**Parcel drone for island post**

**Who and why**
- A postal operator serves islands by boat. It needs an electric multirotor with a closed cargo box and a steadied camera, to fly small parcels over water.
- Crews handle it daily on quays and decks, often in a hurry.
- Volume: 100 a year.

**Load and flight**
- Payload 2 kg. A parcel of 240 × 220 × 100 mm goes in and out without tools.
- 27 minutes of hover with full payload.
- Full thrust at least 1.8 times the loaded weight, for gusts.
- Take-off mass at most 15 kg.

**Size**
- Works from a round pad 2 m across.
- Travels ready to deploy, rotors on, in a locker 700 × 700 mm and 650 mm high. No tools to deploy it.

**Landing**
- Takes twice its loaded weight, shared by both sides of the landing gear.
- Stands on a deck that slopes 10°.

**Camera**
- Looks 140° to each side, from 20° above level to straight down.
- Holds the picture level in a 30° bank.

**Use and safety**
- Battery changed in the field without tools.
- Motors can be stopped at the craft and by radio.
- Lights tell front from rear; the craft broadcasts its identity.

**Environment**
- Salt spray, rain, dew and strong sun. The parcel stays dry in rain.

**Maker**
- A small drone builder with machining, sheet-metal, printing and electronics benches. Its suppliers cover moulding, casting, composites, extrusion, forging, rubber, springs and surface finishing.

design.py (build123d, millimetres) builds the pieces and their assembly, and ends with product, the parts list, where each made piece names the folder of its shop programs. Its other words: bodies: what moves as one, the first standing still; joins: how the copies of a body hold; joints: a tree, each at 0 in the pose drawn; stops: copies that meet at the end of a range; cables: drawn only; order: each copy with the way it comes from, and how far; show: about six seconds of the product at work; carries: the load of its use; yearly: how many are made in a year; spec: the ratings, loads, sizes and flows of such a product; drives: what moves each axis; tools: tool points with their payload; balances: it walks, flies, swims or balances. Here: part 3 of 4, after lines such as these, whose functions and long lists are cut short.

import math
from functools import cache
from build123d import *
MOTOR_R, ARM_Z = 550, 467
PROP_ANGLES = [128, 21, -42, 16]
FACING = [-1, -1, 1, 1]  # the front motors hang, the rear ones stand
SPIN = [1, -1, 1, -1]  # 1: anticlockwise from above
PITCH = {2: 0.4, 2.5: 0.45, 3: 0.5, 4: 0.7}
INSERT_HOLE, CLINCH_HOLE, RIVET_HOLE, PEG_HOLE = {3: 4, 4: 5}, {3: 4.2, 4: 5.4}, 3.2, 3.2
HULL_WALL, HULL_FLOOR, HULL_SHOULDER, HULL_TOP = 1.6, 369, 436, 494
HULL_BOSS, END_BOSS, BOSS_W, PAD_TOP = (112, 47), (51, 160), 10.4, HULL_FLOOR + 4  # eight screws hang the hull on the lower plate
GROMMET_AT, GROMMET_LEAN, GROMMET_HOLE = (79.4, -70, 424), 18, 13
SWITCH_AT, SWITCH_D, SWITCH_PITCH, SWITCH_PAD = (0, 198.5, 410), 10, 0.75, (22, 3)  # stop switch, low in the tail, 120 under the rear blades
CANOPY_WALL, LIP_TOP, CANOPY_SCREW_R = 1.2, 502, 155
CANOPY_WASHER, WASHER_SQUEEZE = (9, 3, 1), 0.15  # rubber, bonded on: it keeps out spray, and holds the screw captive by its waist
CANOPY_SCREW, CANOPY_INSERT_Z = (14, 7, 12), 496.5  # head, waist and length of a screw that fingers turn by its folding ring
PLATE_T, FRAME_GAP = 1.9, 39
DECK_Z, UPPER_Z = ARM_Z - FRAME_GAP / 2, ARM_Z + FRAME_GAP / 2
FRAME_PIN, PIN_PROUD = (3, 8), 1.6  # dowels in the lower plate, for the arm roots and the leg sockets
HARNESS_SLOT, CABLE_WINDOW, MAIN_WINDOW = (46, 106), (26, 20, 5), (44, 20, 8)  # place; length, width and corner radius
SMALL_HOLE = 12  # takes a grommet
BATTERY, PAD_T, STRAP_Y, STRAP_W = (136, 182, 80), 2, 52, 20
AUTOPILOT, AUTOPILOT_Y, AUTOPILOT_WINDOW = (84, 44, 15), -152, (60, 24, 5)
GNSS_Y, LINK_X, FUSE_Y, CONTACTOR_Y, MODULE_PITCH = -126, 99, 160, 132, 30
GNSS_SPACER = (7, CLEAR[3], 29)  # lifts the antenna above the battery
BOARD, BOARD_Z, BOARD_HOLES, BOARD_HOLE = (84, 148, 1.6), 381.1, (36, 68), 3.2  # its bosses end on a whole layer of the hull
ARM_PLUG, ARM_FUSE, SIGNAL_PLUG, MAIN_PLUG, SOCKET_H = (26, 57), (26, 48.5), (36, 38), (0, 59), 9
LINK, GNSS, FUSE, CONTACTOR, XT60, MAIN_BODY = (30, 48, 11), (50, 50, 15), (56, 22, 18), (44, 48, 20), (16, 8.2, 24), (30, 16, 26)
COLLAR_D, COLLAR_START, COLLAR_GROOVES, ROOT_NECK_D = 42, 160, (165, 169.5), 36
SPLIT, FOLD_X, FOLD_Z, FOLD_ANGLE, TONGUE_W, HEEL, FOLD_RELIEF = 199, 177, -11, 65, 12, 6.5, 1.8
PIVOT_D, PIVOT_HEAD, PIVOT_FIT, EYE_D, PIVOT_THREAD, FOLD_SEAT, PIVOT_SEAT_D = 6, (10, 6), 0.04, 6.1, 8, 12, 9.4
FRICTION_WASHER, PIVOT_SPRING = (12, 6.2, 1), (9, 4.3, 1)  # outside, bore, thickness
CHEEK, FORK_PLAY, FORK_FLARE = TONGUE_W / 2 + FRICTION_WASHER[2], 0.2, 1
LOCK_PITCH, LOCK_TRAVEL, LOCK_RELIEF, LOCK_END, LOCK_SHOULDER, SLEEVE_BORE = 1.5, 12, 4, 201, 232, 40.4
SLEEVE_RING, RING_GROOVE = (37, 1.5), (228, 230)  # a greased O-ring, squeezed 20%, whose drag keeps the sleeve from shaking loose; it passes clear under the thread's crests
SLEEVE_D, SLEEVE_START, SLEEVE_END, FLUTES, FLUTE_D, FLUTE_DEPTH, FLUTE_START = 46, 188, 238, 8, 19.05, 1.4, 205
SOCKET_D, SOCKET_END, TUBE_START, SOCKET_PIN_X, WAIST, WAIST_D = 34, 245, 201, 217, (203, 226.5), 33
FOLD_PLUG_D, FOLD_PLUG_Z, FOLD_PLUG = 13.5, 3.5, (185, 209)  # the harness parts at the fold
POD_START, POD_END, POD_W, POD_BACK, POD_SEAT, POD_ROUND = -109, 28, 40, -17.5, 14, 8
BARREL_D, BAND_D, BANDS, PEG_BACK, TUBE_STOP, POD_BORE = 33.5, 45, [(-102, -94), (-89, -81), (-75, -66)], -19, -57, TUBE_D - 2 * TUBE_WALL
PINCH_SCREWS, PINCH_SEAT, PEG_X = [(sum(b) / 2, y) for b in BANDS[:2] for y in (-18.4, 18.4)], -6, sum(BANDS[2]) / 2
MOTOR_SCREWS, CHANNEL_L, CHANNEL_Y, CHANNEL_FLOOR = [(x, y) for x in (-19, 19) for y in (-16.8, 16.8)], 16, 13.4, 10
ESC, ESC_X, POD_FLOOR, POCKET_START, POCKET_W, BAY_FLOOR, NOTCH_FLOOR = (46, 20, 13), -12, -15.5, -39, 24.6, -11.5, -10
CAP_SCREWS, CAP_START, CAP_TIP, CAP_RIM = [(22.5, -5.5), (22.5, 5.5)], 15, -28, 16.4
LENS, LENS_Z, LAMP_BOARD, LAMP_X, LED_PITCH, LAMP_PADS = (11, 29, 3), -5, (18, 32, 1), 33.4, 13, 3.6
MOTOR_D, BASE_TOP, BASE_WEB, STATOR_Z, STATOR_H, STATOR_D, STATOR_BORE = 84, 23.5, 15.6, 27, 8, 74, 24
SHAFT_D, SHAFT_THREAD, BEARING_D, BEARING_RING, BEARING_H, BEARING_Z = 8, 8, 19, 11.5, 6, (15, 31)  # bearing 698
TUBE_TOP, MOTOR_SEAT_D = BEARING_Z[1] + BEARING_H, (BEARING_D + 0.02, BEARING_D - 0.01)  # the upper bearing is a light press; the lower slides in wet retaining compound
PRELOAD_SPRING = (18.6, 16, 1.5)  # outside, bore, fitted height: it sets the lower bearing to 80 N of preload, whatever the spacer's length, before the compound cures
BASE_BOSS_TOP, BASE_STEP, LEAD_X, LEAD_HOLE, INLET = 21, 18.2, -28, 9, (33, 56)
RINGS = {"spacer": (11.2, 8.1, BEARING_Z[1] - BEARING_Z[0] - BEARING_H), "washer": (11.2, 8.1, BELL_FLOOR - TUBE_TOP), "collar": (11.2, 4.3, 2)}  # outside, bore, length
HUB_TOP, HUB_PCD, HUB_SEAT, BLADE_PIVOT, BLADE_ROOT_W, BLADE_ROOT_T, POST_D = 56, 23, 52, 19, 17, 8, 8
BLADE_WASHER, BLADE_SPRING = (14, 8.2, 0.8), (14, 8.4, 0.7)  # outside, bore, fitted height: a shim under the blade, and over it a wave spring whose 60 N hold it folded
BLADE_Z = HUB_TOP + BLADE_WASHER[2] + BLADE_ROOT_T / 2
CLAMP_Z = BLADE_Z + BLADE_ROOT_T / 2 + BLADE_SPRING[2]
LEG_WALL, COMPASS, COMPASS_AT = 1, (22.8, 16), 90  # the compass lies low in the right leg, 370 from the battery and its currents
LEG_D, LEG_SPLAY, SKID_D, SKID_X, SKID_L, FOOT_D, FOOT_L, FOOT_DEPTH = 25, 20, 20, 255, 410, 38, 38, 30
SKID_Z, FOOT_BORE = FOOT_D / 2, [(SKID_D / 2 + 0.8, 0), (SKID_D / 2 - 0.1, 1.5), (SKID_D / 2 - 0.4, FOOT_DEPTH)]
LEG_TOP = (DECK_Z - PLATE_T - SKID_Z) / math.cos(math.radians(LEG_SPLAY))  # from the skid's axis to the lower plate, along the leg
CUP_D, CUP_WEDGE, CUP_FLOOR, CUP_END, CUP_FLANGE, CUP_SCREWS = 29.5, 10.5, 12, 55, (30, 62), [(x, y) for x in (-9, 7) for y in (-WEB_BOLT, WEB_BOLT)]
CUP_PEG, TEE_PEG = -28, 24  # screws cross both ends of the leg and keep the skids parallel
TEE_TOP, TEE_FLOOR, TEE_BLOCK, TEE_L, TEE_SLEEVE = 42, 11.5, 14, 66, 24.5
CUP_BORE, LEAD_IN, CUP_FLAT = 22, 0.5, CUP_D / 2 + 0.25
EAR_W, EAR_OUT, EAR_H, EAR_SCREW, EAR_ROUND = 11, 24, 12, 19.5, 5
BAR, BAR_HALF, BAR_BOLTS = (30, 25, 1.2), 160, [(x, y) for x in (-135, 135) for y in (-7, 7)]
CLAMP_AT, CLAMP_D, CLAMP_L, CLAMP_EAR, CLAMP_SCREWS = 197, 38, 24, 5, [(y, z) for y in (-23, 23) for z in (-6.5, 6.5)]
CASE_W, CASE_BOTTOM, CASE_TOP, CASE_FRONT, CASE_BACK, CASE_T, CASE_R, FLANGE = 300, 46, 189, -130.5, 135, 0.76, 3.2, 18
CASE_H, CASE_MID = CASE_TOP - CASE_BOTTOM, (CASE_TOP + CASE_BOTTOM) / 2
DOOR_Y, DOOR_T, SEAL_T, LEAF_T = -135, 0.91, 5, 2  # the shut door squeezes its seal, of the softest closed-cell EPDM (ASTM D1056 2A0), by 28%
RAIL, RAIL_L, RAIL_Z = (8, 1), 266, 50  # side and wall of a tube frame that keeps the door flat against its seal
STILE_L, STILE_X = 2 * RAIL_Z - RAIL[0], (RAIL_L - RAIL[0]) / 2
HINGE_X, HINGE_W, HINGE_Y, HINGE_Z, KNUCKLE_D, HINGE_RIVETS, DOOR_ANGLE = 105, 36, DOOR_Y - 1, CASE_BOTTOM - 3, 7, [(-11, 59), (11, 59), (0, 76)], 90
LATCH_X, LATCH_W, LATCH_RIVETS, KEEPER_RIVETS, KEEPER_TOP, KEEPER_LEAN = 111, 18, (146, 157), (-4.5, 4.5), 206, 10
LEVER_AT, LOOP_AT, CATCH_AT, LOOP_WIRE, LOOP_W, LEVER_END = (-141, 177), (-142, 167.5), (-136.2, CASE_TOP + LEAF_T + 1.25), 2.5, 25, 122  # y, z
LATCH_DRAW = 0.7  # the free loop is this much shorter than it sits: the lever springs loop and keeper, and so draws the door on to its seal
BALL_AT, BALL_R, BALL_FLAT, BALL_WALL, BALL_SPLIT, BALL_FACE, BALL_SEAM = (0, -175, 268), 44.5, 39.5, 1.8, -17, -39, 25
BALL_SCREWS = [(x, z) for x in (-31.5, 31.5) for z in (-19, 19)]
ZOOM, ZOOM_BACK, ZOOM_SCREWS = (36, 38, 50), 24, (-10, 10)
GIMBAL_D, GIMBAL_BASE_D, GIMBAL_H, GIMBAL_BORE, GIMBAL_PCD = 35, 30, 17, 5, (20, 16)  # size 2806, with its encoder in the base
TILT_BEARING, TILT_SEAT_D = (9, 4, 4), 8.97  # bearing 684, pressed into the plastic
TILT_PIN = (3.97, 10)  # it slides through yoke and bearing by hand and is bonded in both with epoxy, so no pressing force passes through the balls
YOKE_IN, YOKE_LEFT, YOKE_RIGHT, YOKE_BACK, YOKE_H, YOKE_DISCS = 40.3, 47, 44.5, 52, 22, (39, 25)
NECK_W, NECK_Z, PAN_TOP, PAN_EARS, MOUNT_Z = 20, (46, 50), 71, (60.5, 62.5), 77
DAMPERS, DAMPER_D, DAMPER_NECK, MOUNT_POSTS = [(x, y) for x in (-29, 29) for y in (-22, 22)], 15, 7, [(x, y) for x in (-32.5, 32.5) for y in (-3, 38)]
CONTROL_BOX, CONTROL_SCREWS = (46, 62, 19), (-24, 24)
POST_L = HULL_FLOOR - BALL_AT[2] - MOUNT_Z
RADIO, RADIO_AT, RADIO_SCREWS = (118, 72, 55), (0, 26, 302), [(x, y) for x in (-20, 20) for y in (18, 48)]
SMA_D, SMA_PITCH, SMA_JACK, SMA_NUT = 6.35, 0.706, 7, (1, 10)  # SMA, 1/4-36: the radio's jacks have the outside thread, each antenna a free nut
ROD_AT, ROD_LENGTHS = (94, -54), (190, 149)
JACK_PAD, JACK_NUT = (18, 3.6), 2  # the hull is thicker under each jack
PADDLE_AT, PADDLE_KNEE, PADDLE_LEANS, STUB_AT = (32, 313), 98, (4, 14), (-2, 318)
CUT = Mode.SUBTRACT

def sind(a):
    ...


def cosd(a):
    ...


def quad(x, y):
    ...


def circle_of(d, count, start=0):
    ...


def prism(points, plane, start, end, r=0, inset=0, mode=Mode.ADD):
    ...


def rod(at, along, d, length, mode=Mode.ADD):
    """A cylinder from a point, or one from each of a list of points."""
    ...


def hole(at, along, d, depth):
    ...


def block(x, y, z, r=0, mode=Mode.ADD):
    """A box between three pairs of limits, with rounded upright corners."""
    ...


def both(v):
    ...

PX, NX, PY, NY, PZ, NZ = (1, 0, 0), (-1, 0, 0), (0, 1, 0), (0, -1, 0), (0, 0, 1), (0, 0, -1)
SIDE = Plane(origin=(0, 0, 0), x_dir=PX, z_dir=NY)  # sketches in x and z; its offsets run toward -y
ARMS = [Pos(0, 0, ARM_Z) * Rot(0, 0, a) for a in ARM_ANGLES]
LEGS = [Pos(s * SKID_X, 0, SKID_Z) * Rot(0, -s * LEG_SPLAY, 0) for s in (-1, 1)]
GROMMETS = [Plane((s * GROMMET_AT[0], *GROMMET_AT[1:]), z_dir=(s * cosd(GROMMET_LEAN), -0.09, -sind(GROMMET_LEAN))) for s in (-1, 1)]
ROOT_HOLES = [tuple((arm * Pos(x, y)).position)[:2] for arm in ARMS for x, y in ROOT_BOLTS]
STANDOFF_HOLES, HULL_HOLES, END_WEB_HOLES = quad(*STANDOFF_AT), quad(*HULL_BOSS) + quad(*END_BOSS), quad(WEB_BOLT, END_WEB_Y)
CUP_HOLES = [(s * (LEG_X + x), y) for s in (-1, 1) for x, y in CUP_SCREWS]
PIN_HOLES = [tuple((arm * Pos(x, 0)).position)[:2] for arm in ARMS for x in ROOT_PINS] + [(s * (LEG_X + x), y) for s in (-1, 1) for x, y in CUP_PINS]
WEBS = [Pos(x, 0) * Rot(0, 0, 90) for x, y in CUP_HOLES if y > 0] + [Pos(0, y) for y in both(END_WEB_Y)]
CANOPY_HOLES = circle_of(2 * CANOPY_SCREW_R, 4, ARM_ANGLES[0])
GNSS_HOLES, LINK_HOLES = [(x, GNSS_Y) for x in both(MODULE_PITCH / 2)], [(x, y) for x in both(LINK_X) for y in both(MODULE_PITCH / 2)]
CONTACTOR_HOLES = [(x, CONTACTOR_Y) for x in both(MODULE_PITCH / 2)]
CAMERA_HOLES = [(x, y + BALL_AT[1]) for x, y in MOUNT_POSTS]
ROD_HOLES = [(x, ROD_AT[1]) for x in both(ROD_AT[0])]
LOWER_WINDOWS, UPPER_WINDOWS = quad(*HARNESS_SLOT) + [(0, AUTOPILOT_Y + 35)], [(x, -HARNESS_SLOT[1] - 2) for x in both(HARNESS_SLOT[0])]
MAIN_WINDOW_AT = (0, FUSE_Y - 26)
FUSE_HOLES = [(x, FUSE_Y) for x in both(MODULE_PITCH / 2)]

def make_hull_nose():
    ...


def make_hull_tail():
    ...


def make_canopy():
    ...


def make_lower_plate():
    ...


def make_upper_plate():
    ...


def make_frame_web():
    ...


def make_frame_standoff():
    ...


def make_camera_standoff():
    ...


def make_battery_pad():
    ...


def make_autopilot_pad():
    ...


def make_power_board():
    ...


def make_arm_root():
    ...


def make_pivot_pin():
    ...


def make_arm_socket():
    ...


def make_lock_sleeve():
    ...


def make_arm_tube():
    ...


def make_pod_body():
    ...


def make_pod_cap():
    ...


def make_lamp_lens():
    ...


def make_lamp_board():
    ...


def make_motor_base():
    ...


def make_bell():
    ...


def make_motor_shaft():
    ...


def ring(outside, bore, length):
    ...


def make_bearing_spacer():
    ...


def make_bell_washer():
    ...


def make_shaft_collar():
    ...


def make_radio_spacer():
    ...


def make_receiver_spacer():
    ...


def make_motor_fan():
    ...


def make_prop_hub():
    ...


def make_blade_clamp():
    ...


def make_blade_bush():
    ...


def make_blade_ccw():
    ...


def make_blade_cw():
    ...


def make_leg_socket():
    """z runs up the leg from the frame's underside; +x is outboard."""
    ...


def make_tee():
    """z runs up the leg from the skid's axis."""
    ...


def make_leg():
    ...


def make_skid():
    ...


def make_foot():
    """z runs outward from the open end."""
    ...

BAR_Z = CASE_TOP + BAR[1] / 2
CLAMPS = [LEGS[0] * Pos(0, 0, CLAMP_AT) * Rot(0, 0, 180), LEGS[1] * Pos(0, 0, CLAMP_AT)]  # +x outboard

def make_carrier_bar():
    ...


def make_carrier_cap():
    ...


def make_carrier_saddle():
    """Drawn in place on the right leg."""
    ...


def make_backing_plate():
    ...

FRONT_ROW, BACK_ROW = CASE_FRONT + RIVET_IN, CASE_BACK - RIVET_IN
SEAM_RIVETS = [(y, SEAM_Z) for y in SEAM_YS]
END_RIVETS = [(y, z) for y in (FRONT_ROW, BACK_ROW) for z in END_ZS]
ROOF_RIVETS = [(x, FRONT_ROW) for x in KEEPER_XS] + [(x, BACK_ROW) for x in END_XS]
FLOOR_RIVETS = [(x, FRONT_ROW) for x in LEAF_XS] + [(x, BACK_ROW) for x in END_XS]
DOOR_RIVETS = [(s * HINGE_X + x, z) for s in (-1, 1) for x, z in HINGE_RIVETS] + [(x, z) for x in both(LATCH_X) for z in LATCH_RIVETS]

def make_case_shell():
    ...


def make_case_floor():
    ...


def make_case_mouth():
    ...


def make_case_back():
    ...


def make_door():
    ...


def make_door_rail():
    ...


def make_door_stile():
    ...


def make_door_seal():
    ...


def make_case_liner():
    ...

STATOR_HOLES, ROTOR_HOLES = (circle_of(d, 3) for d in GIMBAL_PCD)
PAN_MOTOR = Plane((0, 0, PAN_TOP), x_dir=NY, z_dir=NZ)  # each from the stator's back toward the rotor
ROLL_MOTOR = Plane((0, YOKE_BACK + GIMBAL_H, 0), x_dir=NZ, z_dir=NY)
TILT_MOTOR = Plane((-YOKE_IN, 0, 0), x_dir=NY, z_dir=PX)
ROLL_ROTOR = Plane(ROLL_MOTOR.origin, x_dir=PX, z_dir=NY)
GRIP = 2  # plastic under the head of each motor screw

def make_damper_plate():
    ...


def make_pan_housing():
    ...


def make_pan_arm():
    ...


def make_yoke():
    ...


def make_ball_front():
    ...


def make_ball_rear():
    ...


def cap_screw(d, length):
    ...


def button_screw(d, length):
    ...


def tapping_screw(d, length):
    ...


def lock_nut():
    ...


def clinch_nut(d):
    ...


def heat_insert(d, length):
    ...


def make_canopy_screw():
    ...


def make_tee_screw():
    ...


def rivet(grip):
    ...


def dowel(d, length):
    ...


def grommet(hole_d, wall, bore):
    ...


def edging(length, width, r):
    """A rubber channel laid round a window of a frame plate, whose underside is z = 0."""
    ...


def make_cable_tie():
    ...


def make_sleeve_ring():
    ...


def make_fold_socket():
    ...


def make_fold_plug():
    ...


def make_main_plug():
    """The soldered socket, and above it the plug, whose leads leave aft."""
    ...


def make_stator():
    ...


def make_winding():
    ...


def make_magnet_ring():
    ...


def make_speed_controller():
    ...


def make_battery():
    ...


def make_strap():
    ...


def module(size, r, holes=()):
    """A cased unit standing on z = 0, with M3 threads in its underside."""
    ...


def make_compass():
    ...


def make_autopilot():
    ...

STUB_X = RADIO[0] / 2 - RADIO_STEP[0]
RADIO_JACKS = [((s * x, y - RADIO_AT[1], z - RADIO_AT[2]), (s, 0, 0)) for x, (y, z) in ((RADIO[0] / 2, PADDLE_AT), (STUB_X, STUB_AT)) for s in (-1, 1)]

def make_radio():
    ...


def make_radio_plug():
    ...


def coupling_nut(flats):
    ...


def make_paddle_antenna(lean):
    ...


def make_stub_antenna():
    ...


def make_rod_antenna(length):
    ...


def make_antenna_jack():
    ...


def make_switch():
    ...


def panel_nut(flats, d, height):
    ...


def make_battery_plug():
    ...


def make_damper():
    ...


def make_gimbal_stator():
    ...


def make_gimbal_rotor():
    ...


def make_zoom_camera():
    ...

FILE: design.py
def make_hinge_leaf():
    """The door's leaf, about the middle of the hinge's pin; the lug under its knuckle stops the door."""
    back = DOOR_Y - HINGE_Y
    with BuildPart() as leaf:
        with BuildSketch(SIDE.offset(-back)):
            Rectangle(HINGE_W, 24, align=(Align.CENTER, Align.MIN))
            with Locations((0, 24)):
                Circle(HINGE_W / 2)
        extrude(amount=LEAF_T, dir=NY)
        for s in (-1, 1):
            hole((s * 7.8, 0, 0), (s, 0, 0), KNUCKLE_D + 0.6, 12)
        rod((-7.8, 0, 0), PX, KNUCKLE_D, 15.6)
        block(both(7.8), (-1.5, CASE_BOTTOM - LEAF_T - HINGE_Z), (-6, 0))
        hole((-10, 0, 0), PX, 3.06, 20)
        for x, z in HINGE_RIVETS:
            hole((x, back, z - HINGE_Z), NY, RIVET_HOLE, LEAF_T)
    return leaf.part


def make_hinge_foot():
    top = CASE_BOTTOM - HINGE_Z
    with BuildPart() as foot:
        block(both(HINGE_W / 2), (1, 24), (top - LEAF_T, top - 0.0), 0.5)
        rod((-HINGE_W / 2, 0, 0), PX, KNUCKLE_D - 0.4, HINGE_W)
        block(both(8), (-5, KNUCKLE_D / 2 + 0.4), both(5), mode=CUT)
        rod((-HINGE_W / 2 - 1, 0, 0), PX, 3, HINGE_W + 2)
        for x, _ in HINGE_RIVETS[:2]:
            hole((x, FRONT_ROW - HINGE_Y, top), NZ, RIVET_HOLE, LEAF_T)
    return foot.part


def make_latch_base():
    y, z = LEVER_AT
    half = LATCH_W / 2 - 1.2
    with BuildPart() as base:
        block(both(half), (DOOR_Y - LEAF_T, DOOR_Y), (LATCH_RIVETS[0] - 6, z + 3))
        block(both(half), (y, DOOR_Y), (z - 3, z + 3))
        rod((-half, y, z), PX, 6, 2 * half)
        block(both(half - 1.5), (y - 4, DOOR_Y - LEAF_T), (z - 4, z + 4), mode=CUT)
        rod((-LATCH_W / 2, y, z), PX, 2.5, LATCH_W)
        for at in LATCH_RIVETS:
            hole((0, DOOR_Y, at), NY, RIVET_HOLE, LEAF_T)
    return base.part


def make_latch_lever():
    y, z = LEVER_AT
    half, face = LATCH_W / 2, LOOP_AT[0] - 3.5
    with BuildPart() as lever:
        prism([(face, LOOP_AT[1] + 4), (y - 3, z), (y + 3, z), (y + 4.5, LOOP_AT[1]), (DOOR_Y - LEAF_T - 1, 150), (DOOR_Y, 146), (DOOR_Y, 141), (face + 3, 139), (face + 1, 150)], Plane.YZ, -half, half)
        rod((-half, y, z), PX, 6, LATCH_W)
        prism([(face + 1, LOOP_AT[1] + 3), (face - 5, LOOP_AT[1] + 3), (face - 5, z + 5), (DOOR_Y, z + 5), (DOOR_Y, 138), (face + 4.2, 138), (face + 2, 150)], Plane.YZ, 1 - half, half - 1, mode=CUT)
        with BuildSketch(Plane((0, face + 3, 140), x_dir=PX, z_dir=(0, -cosd(12), sind(12)))) as tab:
            Rectangle(LATCH_W + 2, 140 - LEVER_END, align=(Align.CENTER, Align.MAX))
            fillet(tab.vertices().group_by(Axis.Y)[0], 8)
        extrude(amount=-1.2)
        for at in (LEVER_AT, LOOP_AT):
            hole((-half, *at), PX, 2.56, LATCH_W)
    return lever.part


def make_latch_loop():
    reach = Vector(0, *CATCH_AT) - Vector(0, *LOOP_AT)
    plane = Plane((0, *LOOP_AT), x_dir=PX, z_dir=Vector(PX).cross(reach))
    with BuildPart() as loop:
        with BuildLine(plane) as path:
            FilletPolyline((0, 0), (LOOP_W / 2, 0), (LOOP_W / 2, reach.length), (-LOOP_W / 2, reach.length), (-LOOP_W / 2, 0), (-0.5, 0), radius=2.6)
        with BuildSketch(Plane(plane.origin, z_dir=PX)):
            Circle(LOOP_WIRE / 2)
        sweep(path=path.line)
    return loop.part


def make_latch_keeper():
    lip = CATCH_AT[0] - LOOP_WIRE / 2
    with BuildPart() as keeper:
        block(both(LATCH_W / 2), (lip - 1.5, FRONT_ROW + 6), (CASE_TOP, CASE_TOP + LEAF_T))
        with BuildSketch(Plane((0, lip + 0.2, CASE_TOP + LEAF_T - 0.3), x_dir=PX, z_dir=(0, -cosd(KEEPER_LEAN), -sind(KEEPER_LEAN)))) as hook:  # its lean draws the door in
            Rectangle(LATCH_W, KEEPER_TOP - CASE_TOP - LEAF_T, align=(Align.CENTER, Align.MIN))
            fillet(hook.vertices().group_by(Axis.Y)[-1], 4)
        extrude(amount=1.5)
        for x in KEEPER_RIVETS:
            hole((x, FRONT_ROW, CASE_TOP), PZ, RIVET_HOLE, LEAF_T)
    return keeper.part


# ---------------------------------------------------------------- Places
PODS = [arm * Pos(MOTOR_R, 0, 0) * Rot(90 - 90 * up, 0, 0) for arm, up in zip(ARMS, FACING)]
ROTORS = [Pos(pod.position) * Rot(0, 0, a) * Rot(90 - 90 * up, 0, 0) for pod, a, up in zip(PODS, PROP_ANGLES, FACING)]
BLADES = [[Pos(pod.position) * Rot(0, 0, a + half) * Pos(BLADE_PIVOT, 0, up * BLADE_Z) for half in (0, 180)] for pod, a, up in zip(PODS, PROP_ANGLES, FACING)]
BALL = Pos(BALL_AT)
GIMBAL = [BALL * motor.location for motor in (PAN_MOTOR, ROLL_MOTOR, TILT_MOTOR)]
GIMBAL_ROTORS = [BALL * motor.location for motor in (PAN_MOTOR, ROLL_ROTOR, TILT_MOTOR)]
SIDES = [Rot(0, 0, 180), Location()]  # left, right
CUPS = [side * LEGS[1] * Pos(0, 0, LEG_TOP) for side in SIDES]
LATCHES = [Pos(x, 0, 0) for x in both(LATCH_X)]
HINGES = [Pos(x, HINGE_Y, HINGE_Z) for x in both(HINGE_X)]
FACE_FRONT = Rot(90, 0, 0)
UPPER_TOP, BOARD_TOP, BATTERY_Z = UPPER_Z + PLATE_T, BOARD_Z + BOARD[2], DECK_Z + PAD_T
BATTERY_PLUG = (0, BATTERY[1] / 2, BATTERY_Z + 58)
CONTROL_AT = (0, BALL_AT[1], BALL_AT[2] + MOUNT_Z)
PIVOTS = [arm * Plane((FOLD_X, 0, FOLD_Z), z_dir=PY).location for arm in ARMS]
BLADE_SEATS = [rotor * Pos(x, 0) for rotor in ROTORS for x in (BLADE_PIVOT, -BLADE_PIVOT)]
PADDLES = [Pos(x, *PADDLE_AT) * side for x, side in zip(both(RADIO[0] / 2), SIDES)]
STUBS = [Pos(x, *STUB_AT) * side for x, side in zip(both(STUB_X), SIDES)]
GNSS_Z = UPPER_TOP + GNSS_SPACER[2]
CORNER_SIGNS = quad(1, 1)


def toward(at, way):
    """The place of a screw whose head bears at a point and looks that way."""
    return Plane(at, z_dir=way).location


def on_each(frames, points, z=0, way=PZ):
    return [frame * toward((x, y, z), way) for frame in frames for x, y in points]


def standing(points, z, way=PZ):
    return on_each([Location()], points, z, way)


def at_all(places, piece):
    return [place * piece for place in places]


def pitch_pair(axis):
    return [(v, 0) if axis == "x" else (0, v) for v in both(MODULE_PITCH / 2)]


if __name__ == "__main__":
    assembly = Compound(children=[
        Location() * make_hull_nose(),  # Hull nose-1
        Location() * make_hull_tail(),  # Hull tail-1
        Location() * make_canopy(),  # Canopy-1
        *at_all(standing(HULL_HOLES, DECK_Z - PLATE_T) + standing(quad(*BOARD_HOLES), BOARD_Z), heat_insert(3, 4)),  # Insert
        *at_all(standing(CANOPY_HOLES, CANOPY_INSERT_Z), heat_insert(4, 6)),  # Canopy insert
        *at_all(standing(CANOPY_HOLES, LIP_TOP), ring(*CANOPY_WASHER)),  # Canopy washer
        *at_all(standing(CANOPY_HOLES, LIP_TOP + CANOPY_WASHER[2] - WASHER_SQUEEZE), make_canopy_screw()),  # Canopy screw
        *at_all([seat.location for seat in GROMMETS], grommet(GROMMET_HOLE, 2.4, 10)),  # Grommet
        *at_all([seat.location * Pos(0, 0, -3.2) * Rot(180, 0, 0) for seat in GROMMETS], make_cable_tie()),  # Cable tie
        toward(SWITCH_AT, PY) * make_switch(),  # Arming switch-1
        Pos(0, -SWITCH_PAD[1], 0) * toward(SWITCH_AT, NY) * panel_nut(16, SWITCH_D, 5),  # Switch nut-1
        Pos(0, CONTACTOR_Y, PAD_TOP) * module(CONTACTOR, 4, pitch_pair("x")),  # Contactor-1
        *at_all(standing(CONTACTOR_HOLES, HULL_FLOOR, NZ), button_screw(3, 8)),  # Contactor screw
        Pos(0, 0, DECK_Z - PLATE_T) * make_lower_plate(),  # Lower plate-1
        Pos(0, 0, UPPER_Z) * make_upper_plate(),  # Upper plate-1
        *at_all([Pos(x, y, DECK_Z - PLATE_T) for x, y in LOWER_WINDOWS], edging(*CABLE_WINDOW)),  # Harness edging
        *at_all([Pos(*MAIN_WINDOW_AT, z) for z in (DECK_Z - PLATE_T, UPPER_Z)], edging(*MAIN_WINDOW)),  # Main edging
        *at_all(standing(ROD_HOLES + UPPER_WINDOWS, UPPER_Z + PLATE_T / 2), grommet(SMALL_HOLE, PLATE_T, 9)),  # Plate grommet
        *at_all(standing(ROOT_HOLES + END_WEB_HOLES, DECK_Z - PLATE_T, NZ), clinch_nut(3)),  # Clinch nut
        *at_all(standing(PIN_HOLES, DECK_Z + PIN_PROUD - FRAME_PIN[1]), dowel(*FRAME_PIN)),  # Frame pin
        *at_all(standing(ROOT_HOLES, UPPER_TOP), cap_screw(3, 45)),  # Root bolt
        *at_all([Pos(0, 0, ARM_Z) * web * FACE_FRONT for web in WEBS], make_frame_web()),  # Frame web
        *at_all(standing(END_WEB_HOLES, UPPER_TOP), cap_screw(3, 45)),  # Web bolt
        *at_all(standing(STANDOFF_HOLES, DECK_Z), make_frame_standoff()),  # Frame standoff
        *at_all(standing(STANDOFF_HOLES, DECK_Z - PLATE_T, NZ) + standing(STANDOFF_HOLES, UPPER_TOP), button_screw(3, 8)),  # Standoff screw
        *at_all(standing(HULL_HOLES, DECK_Z), button_screw(3, 6)),  # Hull screw
        Pos(0, 0, BOARD_Z) * make_power_board(),  # Power board-1
        *at_all(standing(quad(*BOARD_HOLES), BOARD_TOP), button_screw(3, 6)),  # Board screw

        *at_all([Pos(x, y, BOARD_TOP) for x, y in quad(*ARM_PLUG)], module(XT60, 2)),  # Arm plug
        Pos(*MAIN_PLUG, BOARD_TOP) * make_main_plug(),  # Main plug-1
        Pos(0, FUSE_Y, DECK_Z) * module(FUSE, 4, pitch_pair("x")),  # Fuse-1
        *at_all(standing(FUSE_HOLES, DECK_Z - PLATE_T, NZ) + standing(LINK_HOLES, UPPER_Z, NZ), button_screw(3, 6)),  # Module screw
        Pos(0, AUTOPILOT_Y, DECK_Z) * make_autopilot_pad(),  # Autopilot pad-1
        Pos(0, AUTOPILOT_Y, DECK_Z + PAD_T) * make_autopilot(),  # Autopilot-1
        Pos(0, GNSS_Y, GNSS_Z) * module(GNSS, 22, pitch_pair("x")),  # Satellite receiver-1
        *at_all(standing(GNSS_HOLES, UPPER_TOP), make_receiver_spacer()),  # Receiver spacer
        *at_all(standing(GNSS_HOLES, UPPER_Z, NZ), button_screw(3, 35)),  # Receiver screw
        LEGS[1] * Pos(0, 0, COMPASS_AT) * make_compass(),  # Compass-1
        Pos(-LINK_X, 0, UPPER_TOP) * module(LINK, 3, pitch_pair("y")),  # Telemetry radio-1
        Pos(LINK_X, 0, UPPER_TOP) * module(LINK, 3, pitch_pair("y")),  # Control receiver-1
        Pos(0, 0, DECK_Z) * make_battery_pad(),  # Battery pad-1
        Pos(0, 0, BATTERY_Z) * make_battery(),  # Battery-1
        Pos(BATTERY_PLUG) * make_battery_plug(),  # Battery plug-1
        *at_all([Pos(0, y, DECK_Z) for y in both(STRAP_Y)], make_strap()),  # Battery strap
        *at_all(ARMS, make_arm_root()),  # Arm root
        *at_all(ARMS, make_arm_socket()),  # Arm socket
        *at_all([arm * toward((sum(RING_GROOVE) / 2, 0, 0), PX) for arm in ARMS], make_sleeve_ring()),  # Sleeve ring
        *at_all(ARMS, make_lock_sleeve()),  # Lock sleeve
        *at_all(ARMS, make_arm_tube()),  # Arm tube
        *at_all([arm * Pos(SOCKET_PIN_X, 0, -16) for arm in ARMS], dowel(3, 32)),  # Socket pin
        *at_all(PIVOTS, make_pivot_pin()),  # Pivot pin
        *at_all([pivot * Pos(0, 0, z) for pivot in PIVOTS for z in (-CHEEK, TONGUE_W / 2)], ring(*FRICTION_WASHER)),  # Friction washer
        *at_all(on_each(PIVOTS, [(0, 0)], -FOLD_SEAT, NZ), ring(*PIVOT_SPRING)),  # Pivot spring
        *at_all(on_each(PIVOTS, [(0, 0)], -FOLD_SEAT - PIVOT_SPRING[2], NZ), button_screw(4, 8)),  # Pivot screw
        *at_all([arm * Pos(0, 0, FOLD_PLUG_Z) for arm in ARMS], make_fold_socket()),  # Fold socket
        *at_all([arm * Pos(0, 0, FOLD_PLUG_Z) for arm in ARMS], make_fold_plug()),  # Fold plug
        *at_all(PODS, make_pod_body()),  # Pod body
        *at_all(on_each(PODS, PINCH_SCREWS, PINCH_SEAT, NZ), cap_screw(2.5, 12)),  # Pod clamp screw
        *at_all(on_each(PODS, [(PEG_X, 0)], PEG_BACK, NZ), button_screw(3, 6)),  # Pod peg screw
        *at_all(PODS, make_pod_cap()),  # Pod cap
        *at_all(on_each(PODS, CAP_SCREWS, POD_FLOOR), tapping_screw(2.9, 9.5)),  # Cap screw
        *at_all([pod * Plane.YZ.location * Pos(0, LENS_Z, LAMP_X) for pod in PODS], make_lamp_board()),  # Lamp board
        *at_all([pod * Plane.YZ.location * Pos(0, LENS_Z, MOTOR_D / 2 - LENS[2]) for pod in PODS[:2]], make_lamp_lens()),  # Green lens
        *at_all([pod * Plane.YZ.location * Pos(0, LENS_Z, MOTOR_D / 2 - LENS[2]) for pod in PODS[2:]], make_lamp_lens()),  # Red lens
        *at_all([pod * Pos(ESC_X, 0, POD_FLOOR) for pod in PODS], make_speed_controller()),  # Speed controller
        *at_all(PODS, make_motor_base()),  # Motor base
        *at_all(on_each(PODS, MOTOR_SCREWS, CHANNEL_FLOOR, NZ), cap_screw(3, 10)),  # Motor screw
        *at_all([pod * Pos(LEAD_X, 0, (POD_SEAT + BASE_WEB) / 2) for pod in PODS], grommet(LEAD_HOLE, BASE_WEB - POD_SEAT, 6.4)),  # Lead grommet
        *at_all(PODS, make_stator()),  # Stator
        *at_all(PODS, make_winding()),  # Winding
        *at_all([pod * Pos(0, 0, z) for pod in PODS for z in BEARING_Z], ring(BEARING_D, BEARING_RING + 0.5, BEARING_H)),  # Bearing outer ring
        *at_all([pod * Pos(0, 0, z) for pod in PODS for z in BEARING_Z], ring(BEARING_RING, SHAFT_D, BEARING_H)),  # Bearing inner ring
        *at_all([pod * Pos(0, 0, BEARING_Z[0] + BEARING_H) for pod in PODS], ring(*PRELOAD_SPRING)),  # Preload spring
        *at_all([rotor * Pos(0, 0, BEARING_Z[0] + BEARING_H) for rotor in ROTORS], make_bearing_spacer()),  # Bearing spacer
        *at_all([rotor * Pos(0, 0, TUBE_TOP) for rotor in ROTORS], make_bell_washer()),  # Bell washer
        *at_all([rotor * Pos(0, 0, BEARING_Z[0] - RINGS["collar"][2]) for rotor in ROTORS], make_shaft_collar()),  # Shaft collar
        *at_all(on_each(ROTORS, [(0, 0)], BEARING_Z[0] - RINGS["collar"][2], NZ), button_screw(4, 8)),  # Shaft screw
        *at_all(ROTORS, make_motor_shaft()),  # Motor shaft
        *at_all(ROTORS, make_bell()),  # Bell
        *at_all(ROTORS, make_magnet_ring()),  # Magnet ring
        *at_all(ROTORS, make_motor_fan()),  # Motor fan
        *at_all(ROTORS, make_prop_hub()),  # Prop hub
        *at_all(on_each(ROTORS, circle_of(HUB_PCD, 4, 45), HUB_SEAT), cap_screw(3, 10)),  # Hub screw
        *at_all(BLADE_SEATS, make_blade_bush()),  # Blade bush
        *at_all([seat * Pos(0, 0, HUB_TOP) for seat in BLADE_SEATS], ring(*BLADE_WASHER)),  # Blade washer
        *at_all([seat * Pos(0, 0, CLAMP_Z - BLADE_SPRING[2]) for seat in BLADE_SEATS], ring(*BLADE_SPRING)),  # Blade spring
        *at_all(BLADES[0] + BLADES[2], make_blade_ccw()),  # Blade CCW
        *at_all(BLADES[1] + BLADES[3], make_blade_cw()),  # Blade CW
        *at_all([rotor * Pos(0, 0, CLAMP_Z) for rotor in ROTORS], make_blade_clamp()),  # Blade clamp
        *at_all([seat * Pos(0, 0, CLAMP_Z + PLATE_T) for seat in BLADE_SEATS], button_screw(4, 20)),  # Blade screw
        *at_all(CUPS, make_leg_socket()),  # Leg socket
        *at_all(standing(CUP_HOLES, UPPER_TOP), cap_screw(3, 50)),  # Leg socket screw
        *at_all(LEGS, make_leg()),  # Leg
        *at_all(LEGS, make_tee()),  # Tee
        *at_all([cup * toward((EAR_W / 2, EAR_SCREW, EAR_H / 2 - CUP_END), PX) for cup in CUPS] + [leg * toward((EAR_W / 2, -EAR_SCREW, TEE_TOP - EAR_H / 2), PX) for leg in LEGS], cap_screw(3, 10)),  # Pinch screw
        *at_all([cup * toward((CUP_D / 2, 0, CUP_PEG), PX) for cup in CUPS], button_screw(3, 30)),  # Leg peg screw
        *at_all([side * LEGS[1] * toward((CUP_D / 2, 0, TEE_PEG), PX) for side in SIDES], make_tee_screw()),  # Tee screw
        *at_all(LEGS, make_skid()),  # Skid
        *at_all([leg * toward((CUP_FLAT, 0, 0), PX) for leg in LEGS], button_screw(3, 30)),  # Skid screw
        *at_all([toward((x, y, SKID_Z), (0, y, 0)) for x, y in quad(SKID_X, SKID_L / 2 - FOOT_L)], make_foot()),  # Foot
        Pos(0, 0, BAR_Z) * make_carrier_bar(),  # Carrier bar-1
        *at_all(SIDES, make_carrier_saddle()),  # Carrier saddle
        *at_all(CLAMPS, make_carrier_cap()),  # Carrier cap
        *at_all([clamp * toward((CLAMP_EAR, y, z), PX) for clamp in CLAMPS for y, z in CLAMP_SCREWS], button_screw(3, 16)),  # Carrier screw
        *at_all([clamp * toward((-CLAMP_EAR, y, z), NX) for clamp in CLAMPS for y, z in CLAMP_SCREWS], lock_nut()),  # Carrier nut
        *at_all(standing(BAR_BOLTS, CASE_TOP + BAR[1]), button_screw(4, 30)),  # Case bolt
        *at_all([Pos(x, 0, CASE_TOP - CASE_T - PLATE_T) for x in both(BAR_BOLTS[-1][0])], make_backing_plate()),  # Backing plate
        *at_all(standing(BAR_BOLTS, CASE_TOP - CASE_T - PLATE_T, NZ), clinch_nut(4)),  # Case nut
        Location() * make_case_shell(),  # Case shell-1
        Location() * make_case_floor(),  # Case floor-1
        Plane((0, CASE_FRONT, CASE_MID), x_dir=NX, z_dir=PY).location * make_case_mouth(),  # Case mouth-1
        Pos(0, CASE_BACK, CASE_MID) * FACE_FRONT * make_case_back(),  # Case back-1
        Pos(0, 0, CASE_BOTTOM + CASE_T) * make_case_liner(),  # Case liner-1
        *at_all([toward((s * CASE_W / 2, y, z), (s, 0, 0)) for s in (-1, 1) for y, z in SEAM_RIVETS + END_RIVETS] + standing(ROOF_RIVETS[4:], CASE_TOP) + standing(FLOOR_RIVETS[4:], CASE_BOTTOM, NZ), rivet(1.5)),  # Case rivet
        *at_all(standing(ROOF_RIVETS[:4], CASE_TOP + LEAF_T) + standing(FLOOR_RIVETS[:4], CASE_BOTTOM - LEAF_T, NZ), rivet(3.5)),  # Fitting rivet
        *at_all([toward((x, DOOR_Y - LEAF_T, z), NY) for x, z in DOOR_RIVETS], rivet(2.9)),  # Door rivet
        Pos(0, DOOR_Y + DOOR_T, CASE_MID) * FACE_FRONT * make_door(),  # Door-1
        Pos(0, DOOR_Y + DOOR_T + SEAL_T, CASE_MID) * FACE_FRONT * make_door_seal(),  # Door seal-1
        *at_all([Pos(0, DOOR_Y + DOOR_T + RAIL[0] / 2, CASE_MID + z) for z in both(RAIL_Z)], make_door_rail()),  # Door rail
        *at_all([Pos(x, DOOR_Y + DOOR_T + RAIL[0] / 2, CASE_MID) * Rot(0, 90, 0) for x in both(STILE_X)], make_door_stile()),  # Door stile
        *at_all(HINGES, make_hinge_foot()),  # Hinge foot
        *at_all(HINGES, make_hinge_leaf()),  # Hinge leaf
        *at_all(LATCHES, make_latch_base()),  # Latch base
        *at_all(LATCHES, make_latch_lever()),  # Latch lever
        *at_all(LATCHES, make_latch_loop()),  # Latch loop
        *at_all(LATCHES, make_latch_keeper()),  # Latch keeper
        *at_all(standing(CAMERA_HOLES, HULL_FLOOR - POST_L), make_camera_standoff()),  # Camera standoff
        *at_all(standing(CAMERA_HOLES, PAD_TOP), button_screw(3, 10)),  # Camera screw
        BALL * Pos(0, 0, MOUNT_Z - PLATE_T) * make_damper_plate(),  # Damper plate-1
        *at_all(on_each([BALL], MOUNT_POSTS + [(0, y) for y in CONTROL_SCREWS], MOUNT_Z - PLATE_T, NZ), button_screw(3, 6)),  # Mount screw
        Pos(CONTROL_AT) * module(CONTROL_BOX, 4, [(0, y) for y in CONTROL_SCREWS]),  # Gimbal controller-1
        *at_all([BALL * Pos(x, y) for x, y in DAMPERS], make_damper()),  # Damper
        BALL * make_pan_housing(),  # Pan housing-1
        BALL * make_pan_arm(),  # Pan arm-1
        BALL * make_yoke(),  # Yoke-1
        *at_all(GIMBAL, make_gimbal_stator()),  # Gimbal stator
        *at_all(GIMBAL_ROTORS, make_gimbal_rotor()),  # Gimbal rotor
        *at_all(on_each(GIMBAL, STATOR_HOLES, -GRIP, NZ) + on_each(GIMBAL_ROTORS, ROTOR_HOLES, GIMBAL_H + GRIP) + [BALL * toward((0, ZOOM_BACK + GRIP, z), PY) for z in ZOOM_SCREWS], cap_screw(2, 5)),  # Gimbal screw
        BALL * make_ball_rear(),  # Ball rear-1
        BALL * make_ball_front(),  # Ball front-1
        *at_all([BALL * toward((x, BALL_SPLIT - GRIP, z), NY) for x, z in BALL_SCREWS], tapping_screw(2.2, 6.5)),  # Ball screw
        BALL * make_zoom_camera(),  # Zoom camera-1
        BALL * toward((BALL_FLAT - TILT_BEARING[2], 0, 0), PX) * ring(TILT_BEARING[0], 5.9, TILT_BEARING[2]),  # Tilt bearing outer ring-1
        BALL * toward((BALL_FLAT - TILT_BEARING[2], 0, 0), PX) * ring(5.6, *TILT_BEARING[1:]),  # Tilt bearing inner ring-1
        BALL * toward((YOKE_RIGHT, 0, 0), NX) * dowel(*TILT_PIN),  # Tilt pin-1
        Pos(RADIO_AT) * make_radio(),  # Data radio-1
        *at_all(standing(RADIO_SCREWS, RADIO_AT[2] + RADIO[2]), make_radio_spacer()),  # Radio spacer
        *at_all(standing(RADIO_SCREWS, PAD_TOP), button_screw(3, 20)),  # Radio screw
        Pos(-RADIO[0] / 2, RADIO_AT[1] - 13, RADIO_AT[2] + 23) * make_radio_plug(),  # Radio plug-1
        PADDLES[0] * make_paddle_antenna(PADDLE_LEANS[0]),  # Left paddle antenna-1
        PADDLES[0] * coupling_nut(11),  # Left paddle nut-1
        PADDLES[1] * make_paddle_antenna(PADDLE_LEANS[1]),  # Right paddle antenna-1
        PADDLES[1] * coupling_nut(11),  # Right paddle nut-1
        *at_all(STUBS, make_stub_antenna()),  # Stub antenna
        *at_all(STUBS, coupling_nut(8)),  # Stub nut
        *at_all(standing(ROD_HOLES, HULL_SHOULDER), make_antenna_jack()),  # Antenna jack
        *at_all(standing(ROD_HOLES, HULL_SHOULDER - JACK_NUT), panel_nut(8, SMA_D, JACK_NUT)),  # Jack nut
        Pos(*ROD_HOLES[0], HULL_SHOULDER - JACK_NUT) * make_rod_antenna(ROD_LENGTHS[0]),  # Telemetry antenna-1
        Pos(*ROD_HOLES[1], HULL_SHOULDER - JACK_NUT) * make_rod_antenna(ROD_LENGTHS[1]),  # Control antenna-1
    ])


# ---------------------------------------------------------------- Pieces
ALU, WHITE, BLACK, ANODISED, CARBON = "aluminium 6061-T6", "#eef0f4 plastic", "#202226 plastic", "#26282c anodised", "#34383e plastic"
PAINTED, STEEL = "#eef0f4 paint", "stainless steel"


def made(material, finish, *names, **more):
    return {name: {"folder": name.lower().replace(" ", "_"), "material": material, "finish": finish, **more} for name in names}


def standard(size, *names, finish=STEEL):
    return {name: {"bought": size, "finish": finish} for name in names}


def unit(name, sold_as, grams, finish=BLACK, material="ABS", **more):
    return {name: {"bought": sold_as, "grams": grams, "finish": finish, "material": material, **more}}


def thread(d, start, end, male=False, pitch=None):
    return {"male": male, "d": d, "pitch": pitch or PITCH[d], "from": list(start), "to": list(end)}


def tapped_holes(d, points, z, depth):
    return [thread(d, (x, y, z), (x, y, z + depth)) for x, y in points]


SMA_COUPLING = [thread(SMA_D, (SMA_NUT[0], 0, 0), (SMA_JACK + 1, 0, 0), pitch=SMA_PITCH)]
SMA_SOCKET = [thread(SMA_D, (0, 0, 0), (0, 0, -8), pitch=SMA_PITCH)]
RADIO_THREADS = tapped_holes(3, [(x, y - RADIO_AT[1]) for x, y in RADIO_SCREWS], RADIO[2], -7) + [thread(SMA_D, start, Vector(start) + Vector(along) * SMA_JACK, True, SMA_PITCH) for start, along in RADIO_JACKS]
PADDLE_NAMES = [f"cellular paddle antenna, SMA plug with coupling nut, knuckle set at {lean} degrees" for lean in PADDLE_LEANS]
STUB_NAME, FOLD_CONNECTOR = "stub antenna 5.8 GHz, right-angle SMA plug with coupling nut", "keyed round plug and socket, two 45 A contacts and two signal pins"
MOTOR = "frameless brushless motor 7408, 24 slots and 28 poles, 110 rpm/V, 50 V 25 A"
GIMBAL_MOTOR = "brushless gimbal motor 2806, 12 V, hollow shaft, two bearings and magnetic encoder"
HINGE, LATCH = "case hinge 36 mm, round leaf, with 90 degree stop", f"toggle latch 50 mm with wire loop, over centre, free reach of the loop {math.dist(LOOP_AT, CATCH_AT) - LATCH_DRAW:.1f}"

PIECES = {
    **made("ASA", "#202226 paint", "Hull nose", "Hull tail"),
    **made("ASA", BLACK, "Motor fan"),
    **made("ASA", "#2c2f34 plastic", "Pod cap"),
    **made("ASA", WHITE, "Canopy", "Carrier saddle", "Carrier cap"),
    **made(ALU, ANODISED, "Lower plate", "Upper plate", "Frame web", "Frame standoff", "Camera standoff", "Radio spacer", "Receiver spacer", "Arm socket", "Pod body", "Motor base", "Prop hub", "Blade clamp",
           "Leg socket", "Tee", "Damper plate", "Backing plate"),
    **made(ALU, ANODISED, "Arm root", threads=[thread(COLLAR_D, (SLEEVE_START, 0, 0), (SPLIT, 0, 0), True, LOCK_PITCH)]),
    **made(ALU, ANODISED, "Lock sleeve", threads=[thread(COLLAR_D, (SLEEVE_START, 0, 0), (LOCK_END, 0, 0), False, LOCK_PITCH)]),
    **made(ALU, "#3c3c40 anodised", "Bell"),
    **made("stainless steel 303", STEEL, "Motor shaft", "Bearing spacer", "Bell washer", "Shaft collar", "Pivot pin", "Blade bush"),
    **made("PA6-GF30", "#4a4e54 plastic", "Blade CCW", "Blade CW"),
    **made("acrylic", "#20f080 plastic", "Green lens", folder="lamp_lens"),
    **made("acrylic", "#f02828 plastic", "Red lens", folder="lamp_lens"),
    **made("FR4", "green", "Power board", "Lamp board"),
    **made("foam", "black rubber", "Foot", "Battery pad", "Autopilot pad", "Door seal", "Case liner"),
    **made("aluminium 6063-T6", PAINTED, "Carrier bar", "Door rail", "Door stile"),
    **made("aluminium 5052-H32", PAINTED, "Case shell", "Case floor", "Case mouth", "Case back", "Door"),
    **made("ASA", "#2a2e36 plastic", "Pan housing", "Pan arm", "Yoke", "Ball rear"),
    **made("resin", "#2a2e36 plastic", "Ball front"),
    **standard("INSERT M3x4", "Insert", finish="brass"),
    **standard("INSERT M4x6", "Canopy insert", finish="brass"),
    **standard("CLINCH M3", "Clinch nut"),
    **standard("CLINCH M4", "Case nut"),
    **standard("ISO7380 M3x6", "Hull screw", "Board screw", "Module screw", "Mount screw"),
    **standard("ISO7380 M3x6", "Pod peg screw"),
    **standard("ISO7380 M3x8", "Standoff screw", "Contactor screw"),
    **standard("ISO7380 M3x10", "Camera screw"),
    **standard("ISO7380 M3x16", "Carrier screw"),
    **standard("ISO7380 M3x20", "Radio screw"),
    **standard("ISO7380 M3x30", "Skid screw", "Leg peg screw"),
    **standard("ISO7380 M3x35", "Receiver screw"),
    **standard("ISO7380 M4x8", "Shaft screw", "Pivot screw"),
    **standard("ISO7380 M4x20", "Blade screw"),  # A2-70, tightened to 2 kN
    **standard("ISO7380 M4x30", "Case bolt"),
    **standard("ISO4762 M2x5", "Gimbal screw"),
    **standard("ISO4762 M2.5x12", "Pod clamp screw"),
    **standard("ISO4762 M3x10", "Motor screw", "Hub screw"),
    **standard("ISO4762 M3x10", "Pinch screw"),
    **standard("ISO4762 M3x45", "Root bolt", "Web bolt"),
    **standard("ISO4762 M3x50", "Leg socket screw"),
    **standard("ISO10511 M3", "Carrier nut"),
    **standard("TAPPING 2.9x9.5", "Cap screw"),
    **standard("TAPPING 2.2x6.5", "Ball screw"),
    **standard("ISO2338 3x8", "Frame pin"),
    **standard("ISO2338 3x32", "Socket pin"),
    **standard("RIVET 3x1.5", "Case rivet", finish="aluminium"),
    **standard("RIVET 3x2.9", "Door rivet", finish="aluminium"),
    **standard("RIVET 3x3.5", "Fitting rivet", finish="aluminium"),
    **standard("ORING 37x1.5", "Sleeve ring", finish="black rubber"),
    **standard("BEARING 698", "Bearing outer ring", "Bearing inner ring"),  # ordered in stainless with a rubber seal on each side, S698-2RS
    **standard("BEARING 684", "Tilt bearing outer ring", "Tilt bearing inner ring"),  # likewise stainless and sealed, S684-2RS, 4 wide
    **standard("ISO4035 M10x0.75", "Switch nut"),
    **unit("Arm tube", "roll-wrapped carbon tube 30 x 2, sold cut to length and drilled", 80, CARBON, "carbon fibre"),
    **unit("Leg", "roll-wrapped carbon tube 25 x 1, sold cut to length and drilled", 50, CARBON, "carbon fibre"),
    **unit("Skid", "roll-wrapped carbon tube 20 x 1, sold cut to length and drilled", 36, CARBON, "carbon fibre"),
    **unit("Canopy screw", "captive D-ring screw M4x12, stainless", 4, STEEL, "stainless steel 304", threads=[thread(4, (0, 0, -CANOPY_SCREW[1]), (0, 0, -CANOPY_SCREW[2]), True)]),
    **unit("Tee screw", "knurled thumb screw DIN 464 M3x30, stainless", 5, STEEL, "stainless steel 304", threads=[thread(3, (0, 0, 0), (0, 0, -30), True)]),
    **unit("Tilt pin", "undersize ground dowel pin 3.97 x 10, stainless", 1, STEEL, "stainless steel 304"),
    **unit("Blade washer", "nylon shim washer 14 x 8.2 x 0.8", 0.1, WHITE, "PA6"),
    **unit("Blade spring", "light wave spring 14 x 8.4, free height 2, 60 N at 0.7", 0.2, STEEL, "stainless spring steel 301"),
    **unit("Friction washer", "fibre friction washer 12 x 6.2 x 1", 0.1, "#7a3a28 plastic", "phenolic laminate"),
    **unit("Pivot spring", "conical spring washer DIN 6796 M4, stainless", 0.4, STEEL, "stainless spring steel 301"),
    **unit("Preload spring", "bearing preload wave spring for a 19 mm bore, free height 2.5, 80 N at 1.5", 0.3, STEEL, "stainless spring steel 301"),
    **unit("Arming switch", "sealed latching two-pole push switch, gold contacts, M10 bush, 60 V 0.1 A", 6, threads=[thread(SWITCH_D, (0, 0, 0), (0, 0, -9), True, SWITCH_PITCH)]),
    **unit("Contactor", "solid-state main switch 60 V 200 A with precharge, Hall current sensor and fused 3 A auxiliary outlet", 58, ANODISED, "aluminium", threads=tapped_holes(3, pitch_pair("x"), 0, 6)),
    **unit("Stator", MOTOR, 98, "zinc steel", "steel"),
    **unit("Winding", MOTOR, 52, "copper", "copper"),
    **unit("Magnet ring", MOTOR, 60, "nickel", "steel"),
    **unit("Speed controller", "brushless speed controller 12S 50 V 40 A, potted, with heat spreader, opto input and short-proof 5 V lamp outlet", 24, "#1c5c34 plastic", "FR4"),
    **unit("Battery", "lithium-ion battery pack 12S4P, 48 cells 21700, 44.4 V 20 Ah, with protection board and thermistor", 3550, "#2a4a7a plastic"),
    **unit("Battery plug", "latching anti-spark battery plug 150 A with data pins", 24, "#e0b020 plastic", "PA6"),
    **unit("Battery strap", "hook-and-loop battery strap 20 mm with buckle", 9, "#b02020 plastic", "fabric"),
    **unit("Arm plug", "XT60 plug and socket, 60 A", 7, "#e0b020 plastic", "PA6"),
    **unit("Main plug", "keyed two-pole plug and board socket with 8 mm contacts, 150 A continuous", 35, "#e0b020 plastic", "PA6"),
    **unit("Fold socket", FOLD_CONNECTOR, 5, material="PA6"),
    **unit("Fold plug", FOLD_CONNECTOR, 7, material="PA6"),
    **unit("Fuse", "bolt-down fuse 125 A 58 V in its holder", 35, material="PA6", threads=tapped_holes(3, pitch_pair("x"), 0, 6)),
    **unit("Autopilot", "flight controller 5 V 3 W with two supply inputs, CAN bus, gyros, accelerometers and barometer", 73, "#e07820 plastic"),
    **unit("Satellite receiver", "GNSS receiver with antenna and compass, 5 V 1 W", 40, threads=tapped_holes(3, pitch_pair("x"), 0, 6)),
    **unit("Compass", "potted compass module with CAN bus, 5 V 0.2 W", 6),
    **unit("Telemetry radio", "telemetry radio 900 MHz with identity beacon, 5 V 2 W", 20, "aluminium", threads=tapped_holes(3, pitch_pair("y"), 0, 6)),
    **unit("Control receiver", "control receiver 2.4 GHz, 5 V 0.5 W", 14, threads=tapped_holes(3, pitch_pair("y"), 0, 6)),
    **unit("Data radio", "video and cellular data radio, 12 V 10 W, sealed", 190, ANODISED, "aluminium", threads=RADIO_THREADS),
    **unit("Radio plug", "sealed latching 8-pin plug", 8, "#1c2440 plastic", "PA6"),
    **unit("Left paddle antenna", PADDLE_NAMES[0], 17, "#3c3a38 plastic"),
    **unit("Left paddle nut", PADDLE_NAMES[0], 3, "#3c3a38 plastic", "brass", threads=SMA_COUPLING),
    **unit("Right paddle antenna", PADDLE_NAMES[1], 17, "#3c3a38 plastic"),
    **unit("Right paddle nut", PADDLE_NAMES[1], 3, "#3c3a38 plastic", "brass", threads=SMA_COUPLING),
    **unit("Stub antenna", STUB_NAME, 3.5),
    **unit("Stub nut", STUB_NAME, 1.5, "brass", "brass", threads=SMA_COUPLING),
    **unit("Antenna jack", "SMA bulkhead jack", 4, "brass", "brass", threads=[thread(SMA_D, (0, 0, JACK_PAD[1]), (0, 0, -JACK_NUT - 6), True, SMA_PITCH)]),
    **unit("Jack nut", "nut 1/4-36, 8 across flats", 0.5, "nickel", "brass", threads=[thread(SMA_D, (0, 0, 0), (0, 0, JACK_NUT), pitch=SMA_PITCH)]),
    **unit("Telemetry antenna", "rod antenna 900 MHz, SMA", 24, threads=SMA_SOCKET),
    **unit("Control antenna", "rod antenna 2.4 GHz, SMA", 18, threads=SMA_SOCKET),
    **unit("Grommet", "rubber grommet for a 13 mm hole", 1, "black rubber", "rubber"),
    **unit("Canopy washer", "EPDM sealing washer 9 x 3 x 1", 0.07, "black rubber", "rubber"),
    **unit("Plate grommet", "rubber grommet for a 12 mm hole", 0.8, "black rubber", "rubber"),
    **unit("Harness edging", "rubber edging strip for 2 mm sheet, 83 mm long", 0.7, "black rubber", "rubber"),
    **unit("Main edging", "rubber edging strip for 2 mm sheet, 114 mm long", 1, "black rubber", "rubber"),
    **unit("Cable tie", "cable tie 2.5 x 100, trimmed", 0.2, material="PA6"),
    **unit("Lead grommet", "rubber grommet for a 9 mm hole", 0.4, "black rubber", "rubber"),
    **unit("Damper", "silicone gimbal damper ball, 7 mm neck", 2, "#3a3e46 plastic", "silicone"),
    **unit("Gimbal controller", "three-axis gimbal controller with motor drivers, 12 V 6 W", 45, threads=tapped_holes(3, [(0, y) for y in CONTROL_SCREWS], 0, 6)),
    **unit("Gimbal stator", GIMBAL_MOTOR, 24, ANODISED, "aluminium", threads=tapped_holes(2, STATOR_HOLES, 0, 4)),
    **unit("Gimbal rotor", GIMBAL_MOTOR, 19, ANODISED, "aluminium", threads=tapped_holes(2, ROTOR_HOLES, GIMBAL_H, -3.7)),
    **unit("Zoom camera", "10x zoom camera block with inertial sensor, 12 V 3 W", 80, "#141418 plastic", threads=[thread(2, (0, ZOOM_BACK, z), (0, ZOOM_BACK - 5, z)) for z in ZOOM_SCREWS]),
    **unit("Hinge foot", HINGE, 6, ANODISED, "aluminium"),
    **unit("Hinge leaf", HINGE, 8, ANODISED, "aluminium"),
    **unit("Latch base", LATCH, 9, STEEL, "stainless steel 304"),
    **unit("Latch lever", LATCH, 10, STEEL, "stainless steel 304"),
    **unit("Latch loop", LATCH, 4, STEEL, "stainless steel 304"),
    **unit("Latch keeper", "keeper for a 50 mm toggle latch", 9, STEEL, "stainless steel 304"),
}


# ---------------------------------------------------------------- Bodies, joins and joints
def named(name, first=1, last=None):
    return [f"{name}-{n}" for n in range(first, (last or first) + 1)]


def share(k, *names, each=1):
    """The copies of these pieces that belong to the k-th arm, side or motor."""
    return [copy for name in names for copy in named(name, k * each + 1, (k + 1) * each)]


def blades_of(k):
    return share(k // 2, "Blade CCW" if SPIN[k] > 0 else "Blade CW", each=2)


def lens_of(k):
    return f"Green lens-{k + 1}" if k < 2 else f"Red lens-{k - 1}"


def spot(frame, *xyz):
    return [round(v, 3) for v in (frame * Pos(*xyz)).position]


def way(frame, xyz):
    return [round(b - a, 5) for a, b in zip(frame.position, (frame * Pos(*xyz)).position)]


def pairs(a, b, how):
    return [[x, y, how] for x, y in zip(a, b if isinstance(b, list) else [b] * len(a))]


def hull_under(points):
    return ["Hull nose-1" if y < 0 else "Hull tail-1" for _, y in points]


BODIES, JOINTS, STOPS, DRIVES = {"frame": []}, [], [], []

# Screws in metal threads, but for the canopy's, go in with a thread-locker that is safe on ASA; it is listed, as glue, only where the screw spins or sets a friction
JOINS = [
    ["Hull nose-1", "Hull tail-1", "glue"], ["Battery pad-1", "Lower plate-1", "glue"], ["Autopilot pad-1", "Lower plate-1", "glue"], ["Autopilot-1", "Autopilot pad-1", "glue"],
    ["Case liner-1", "Case floor-1", "glue"], ["Door seal-1", "Door-1", "glue"], *pairs(named("Door rail", 1, 2) + named("Door stile", 1, 2), "Door-1", "glue"), ["Tilt pin-1", "Yoke-1", "glue"],
    *pairs(["Case floor-1", "Case mouth-1", "Case back-1"], "Case shell-1", "glue"),  # seam sealant, whose bead also fills the pans' corner notches and the bolt holes
    *pairs(["Case mouth-1", "Case back-1"], "Case floor-1", "glue"),
    ["Tilt bearing outer ring-1", "Ball rear-1", "press"], ["Tilt bearing inner ring-1", "Tilt pin-1", "glue"],
    ["Battery plug-1", "Battery-1", "press"], ["Radio plug-1", "Data radio-1", "press"],  # plugs that push in and latch
    *pairs(named("Insert", 1, 12), hull_under(HULL_HOLES + quad(*BOARD_HOLES)), "press"), *pairs(named("Canopy insert", 1, 4), hull_under(CANOPY_HOLES), "press"),  # knurled, and melted in
    *pairs(named("Canopy washer", 1, 4), "Canopy-1", "glue"), ["Compass-1", "Leg-2", "glue"],
    *pairs(named("Backing plate", 1, 2), "Case shell-1", "glue"), *pairs(named("Case nut", 1, 4), sorted(2 * named("Backing plate", 1, 2)), "press"),
    *pairs(named("Grommet", 1, 2), "Hull nose-1", "snap"),
    *pairs(named("Harness edging", 1, 5) + ["Main edging-1"], "Lower plate-1", "snap"),
    *pairs(named("Plate grommet", 1, 4) + ["Main edging-2"], "Upper plate-1", "snap"),
    *pairs(named("Clinch nut", 1, 20) + named("Frame pin", 1, 12), "Lower plate-1", "press"),
    *pairs(named("Arm plug", 1, 4) + ["Main plug-1"], "Power board-1", "solder"),
    *pairs(named("Battery strap", 1, 2), "Battery-1", "tie"),  # drawn through a buckle and laid back on themselves
    *pairs(named("Foot", 1, 4), ["Skid-1", "Skid-2", "Skid-2", "Skid-1"], "press"),
    *[pair for holder in ("Leg socket", "Tee", "Carrier cap") for pair in pairs(named(holder, 1, 2), named("Leg", 1, 2), "clamp")],
]
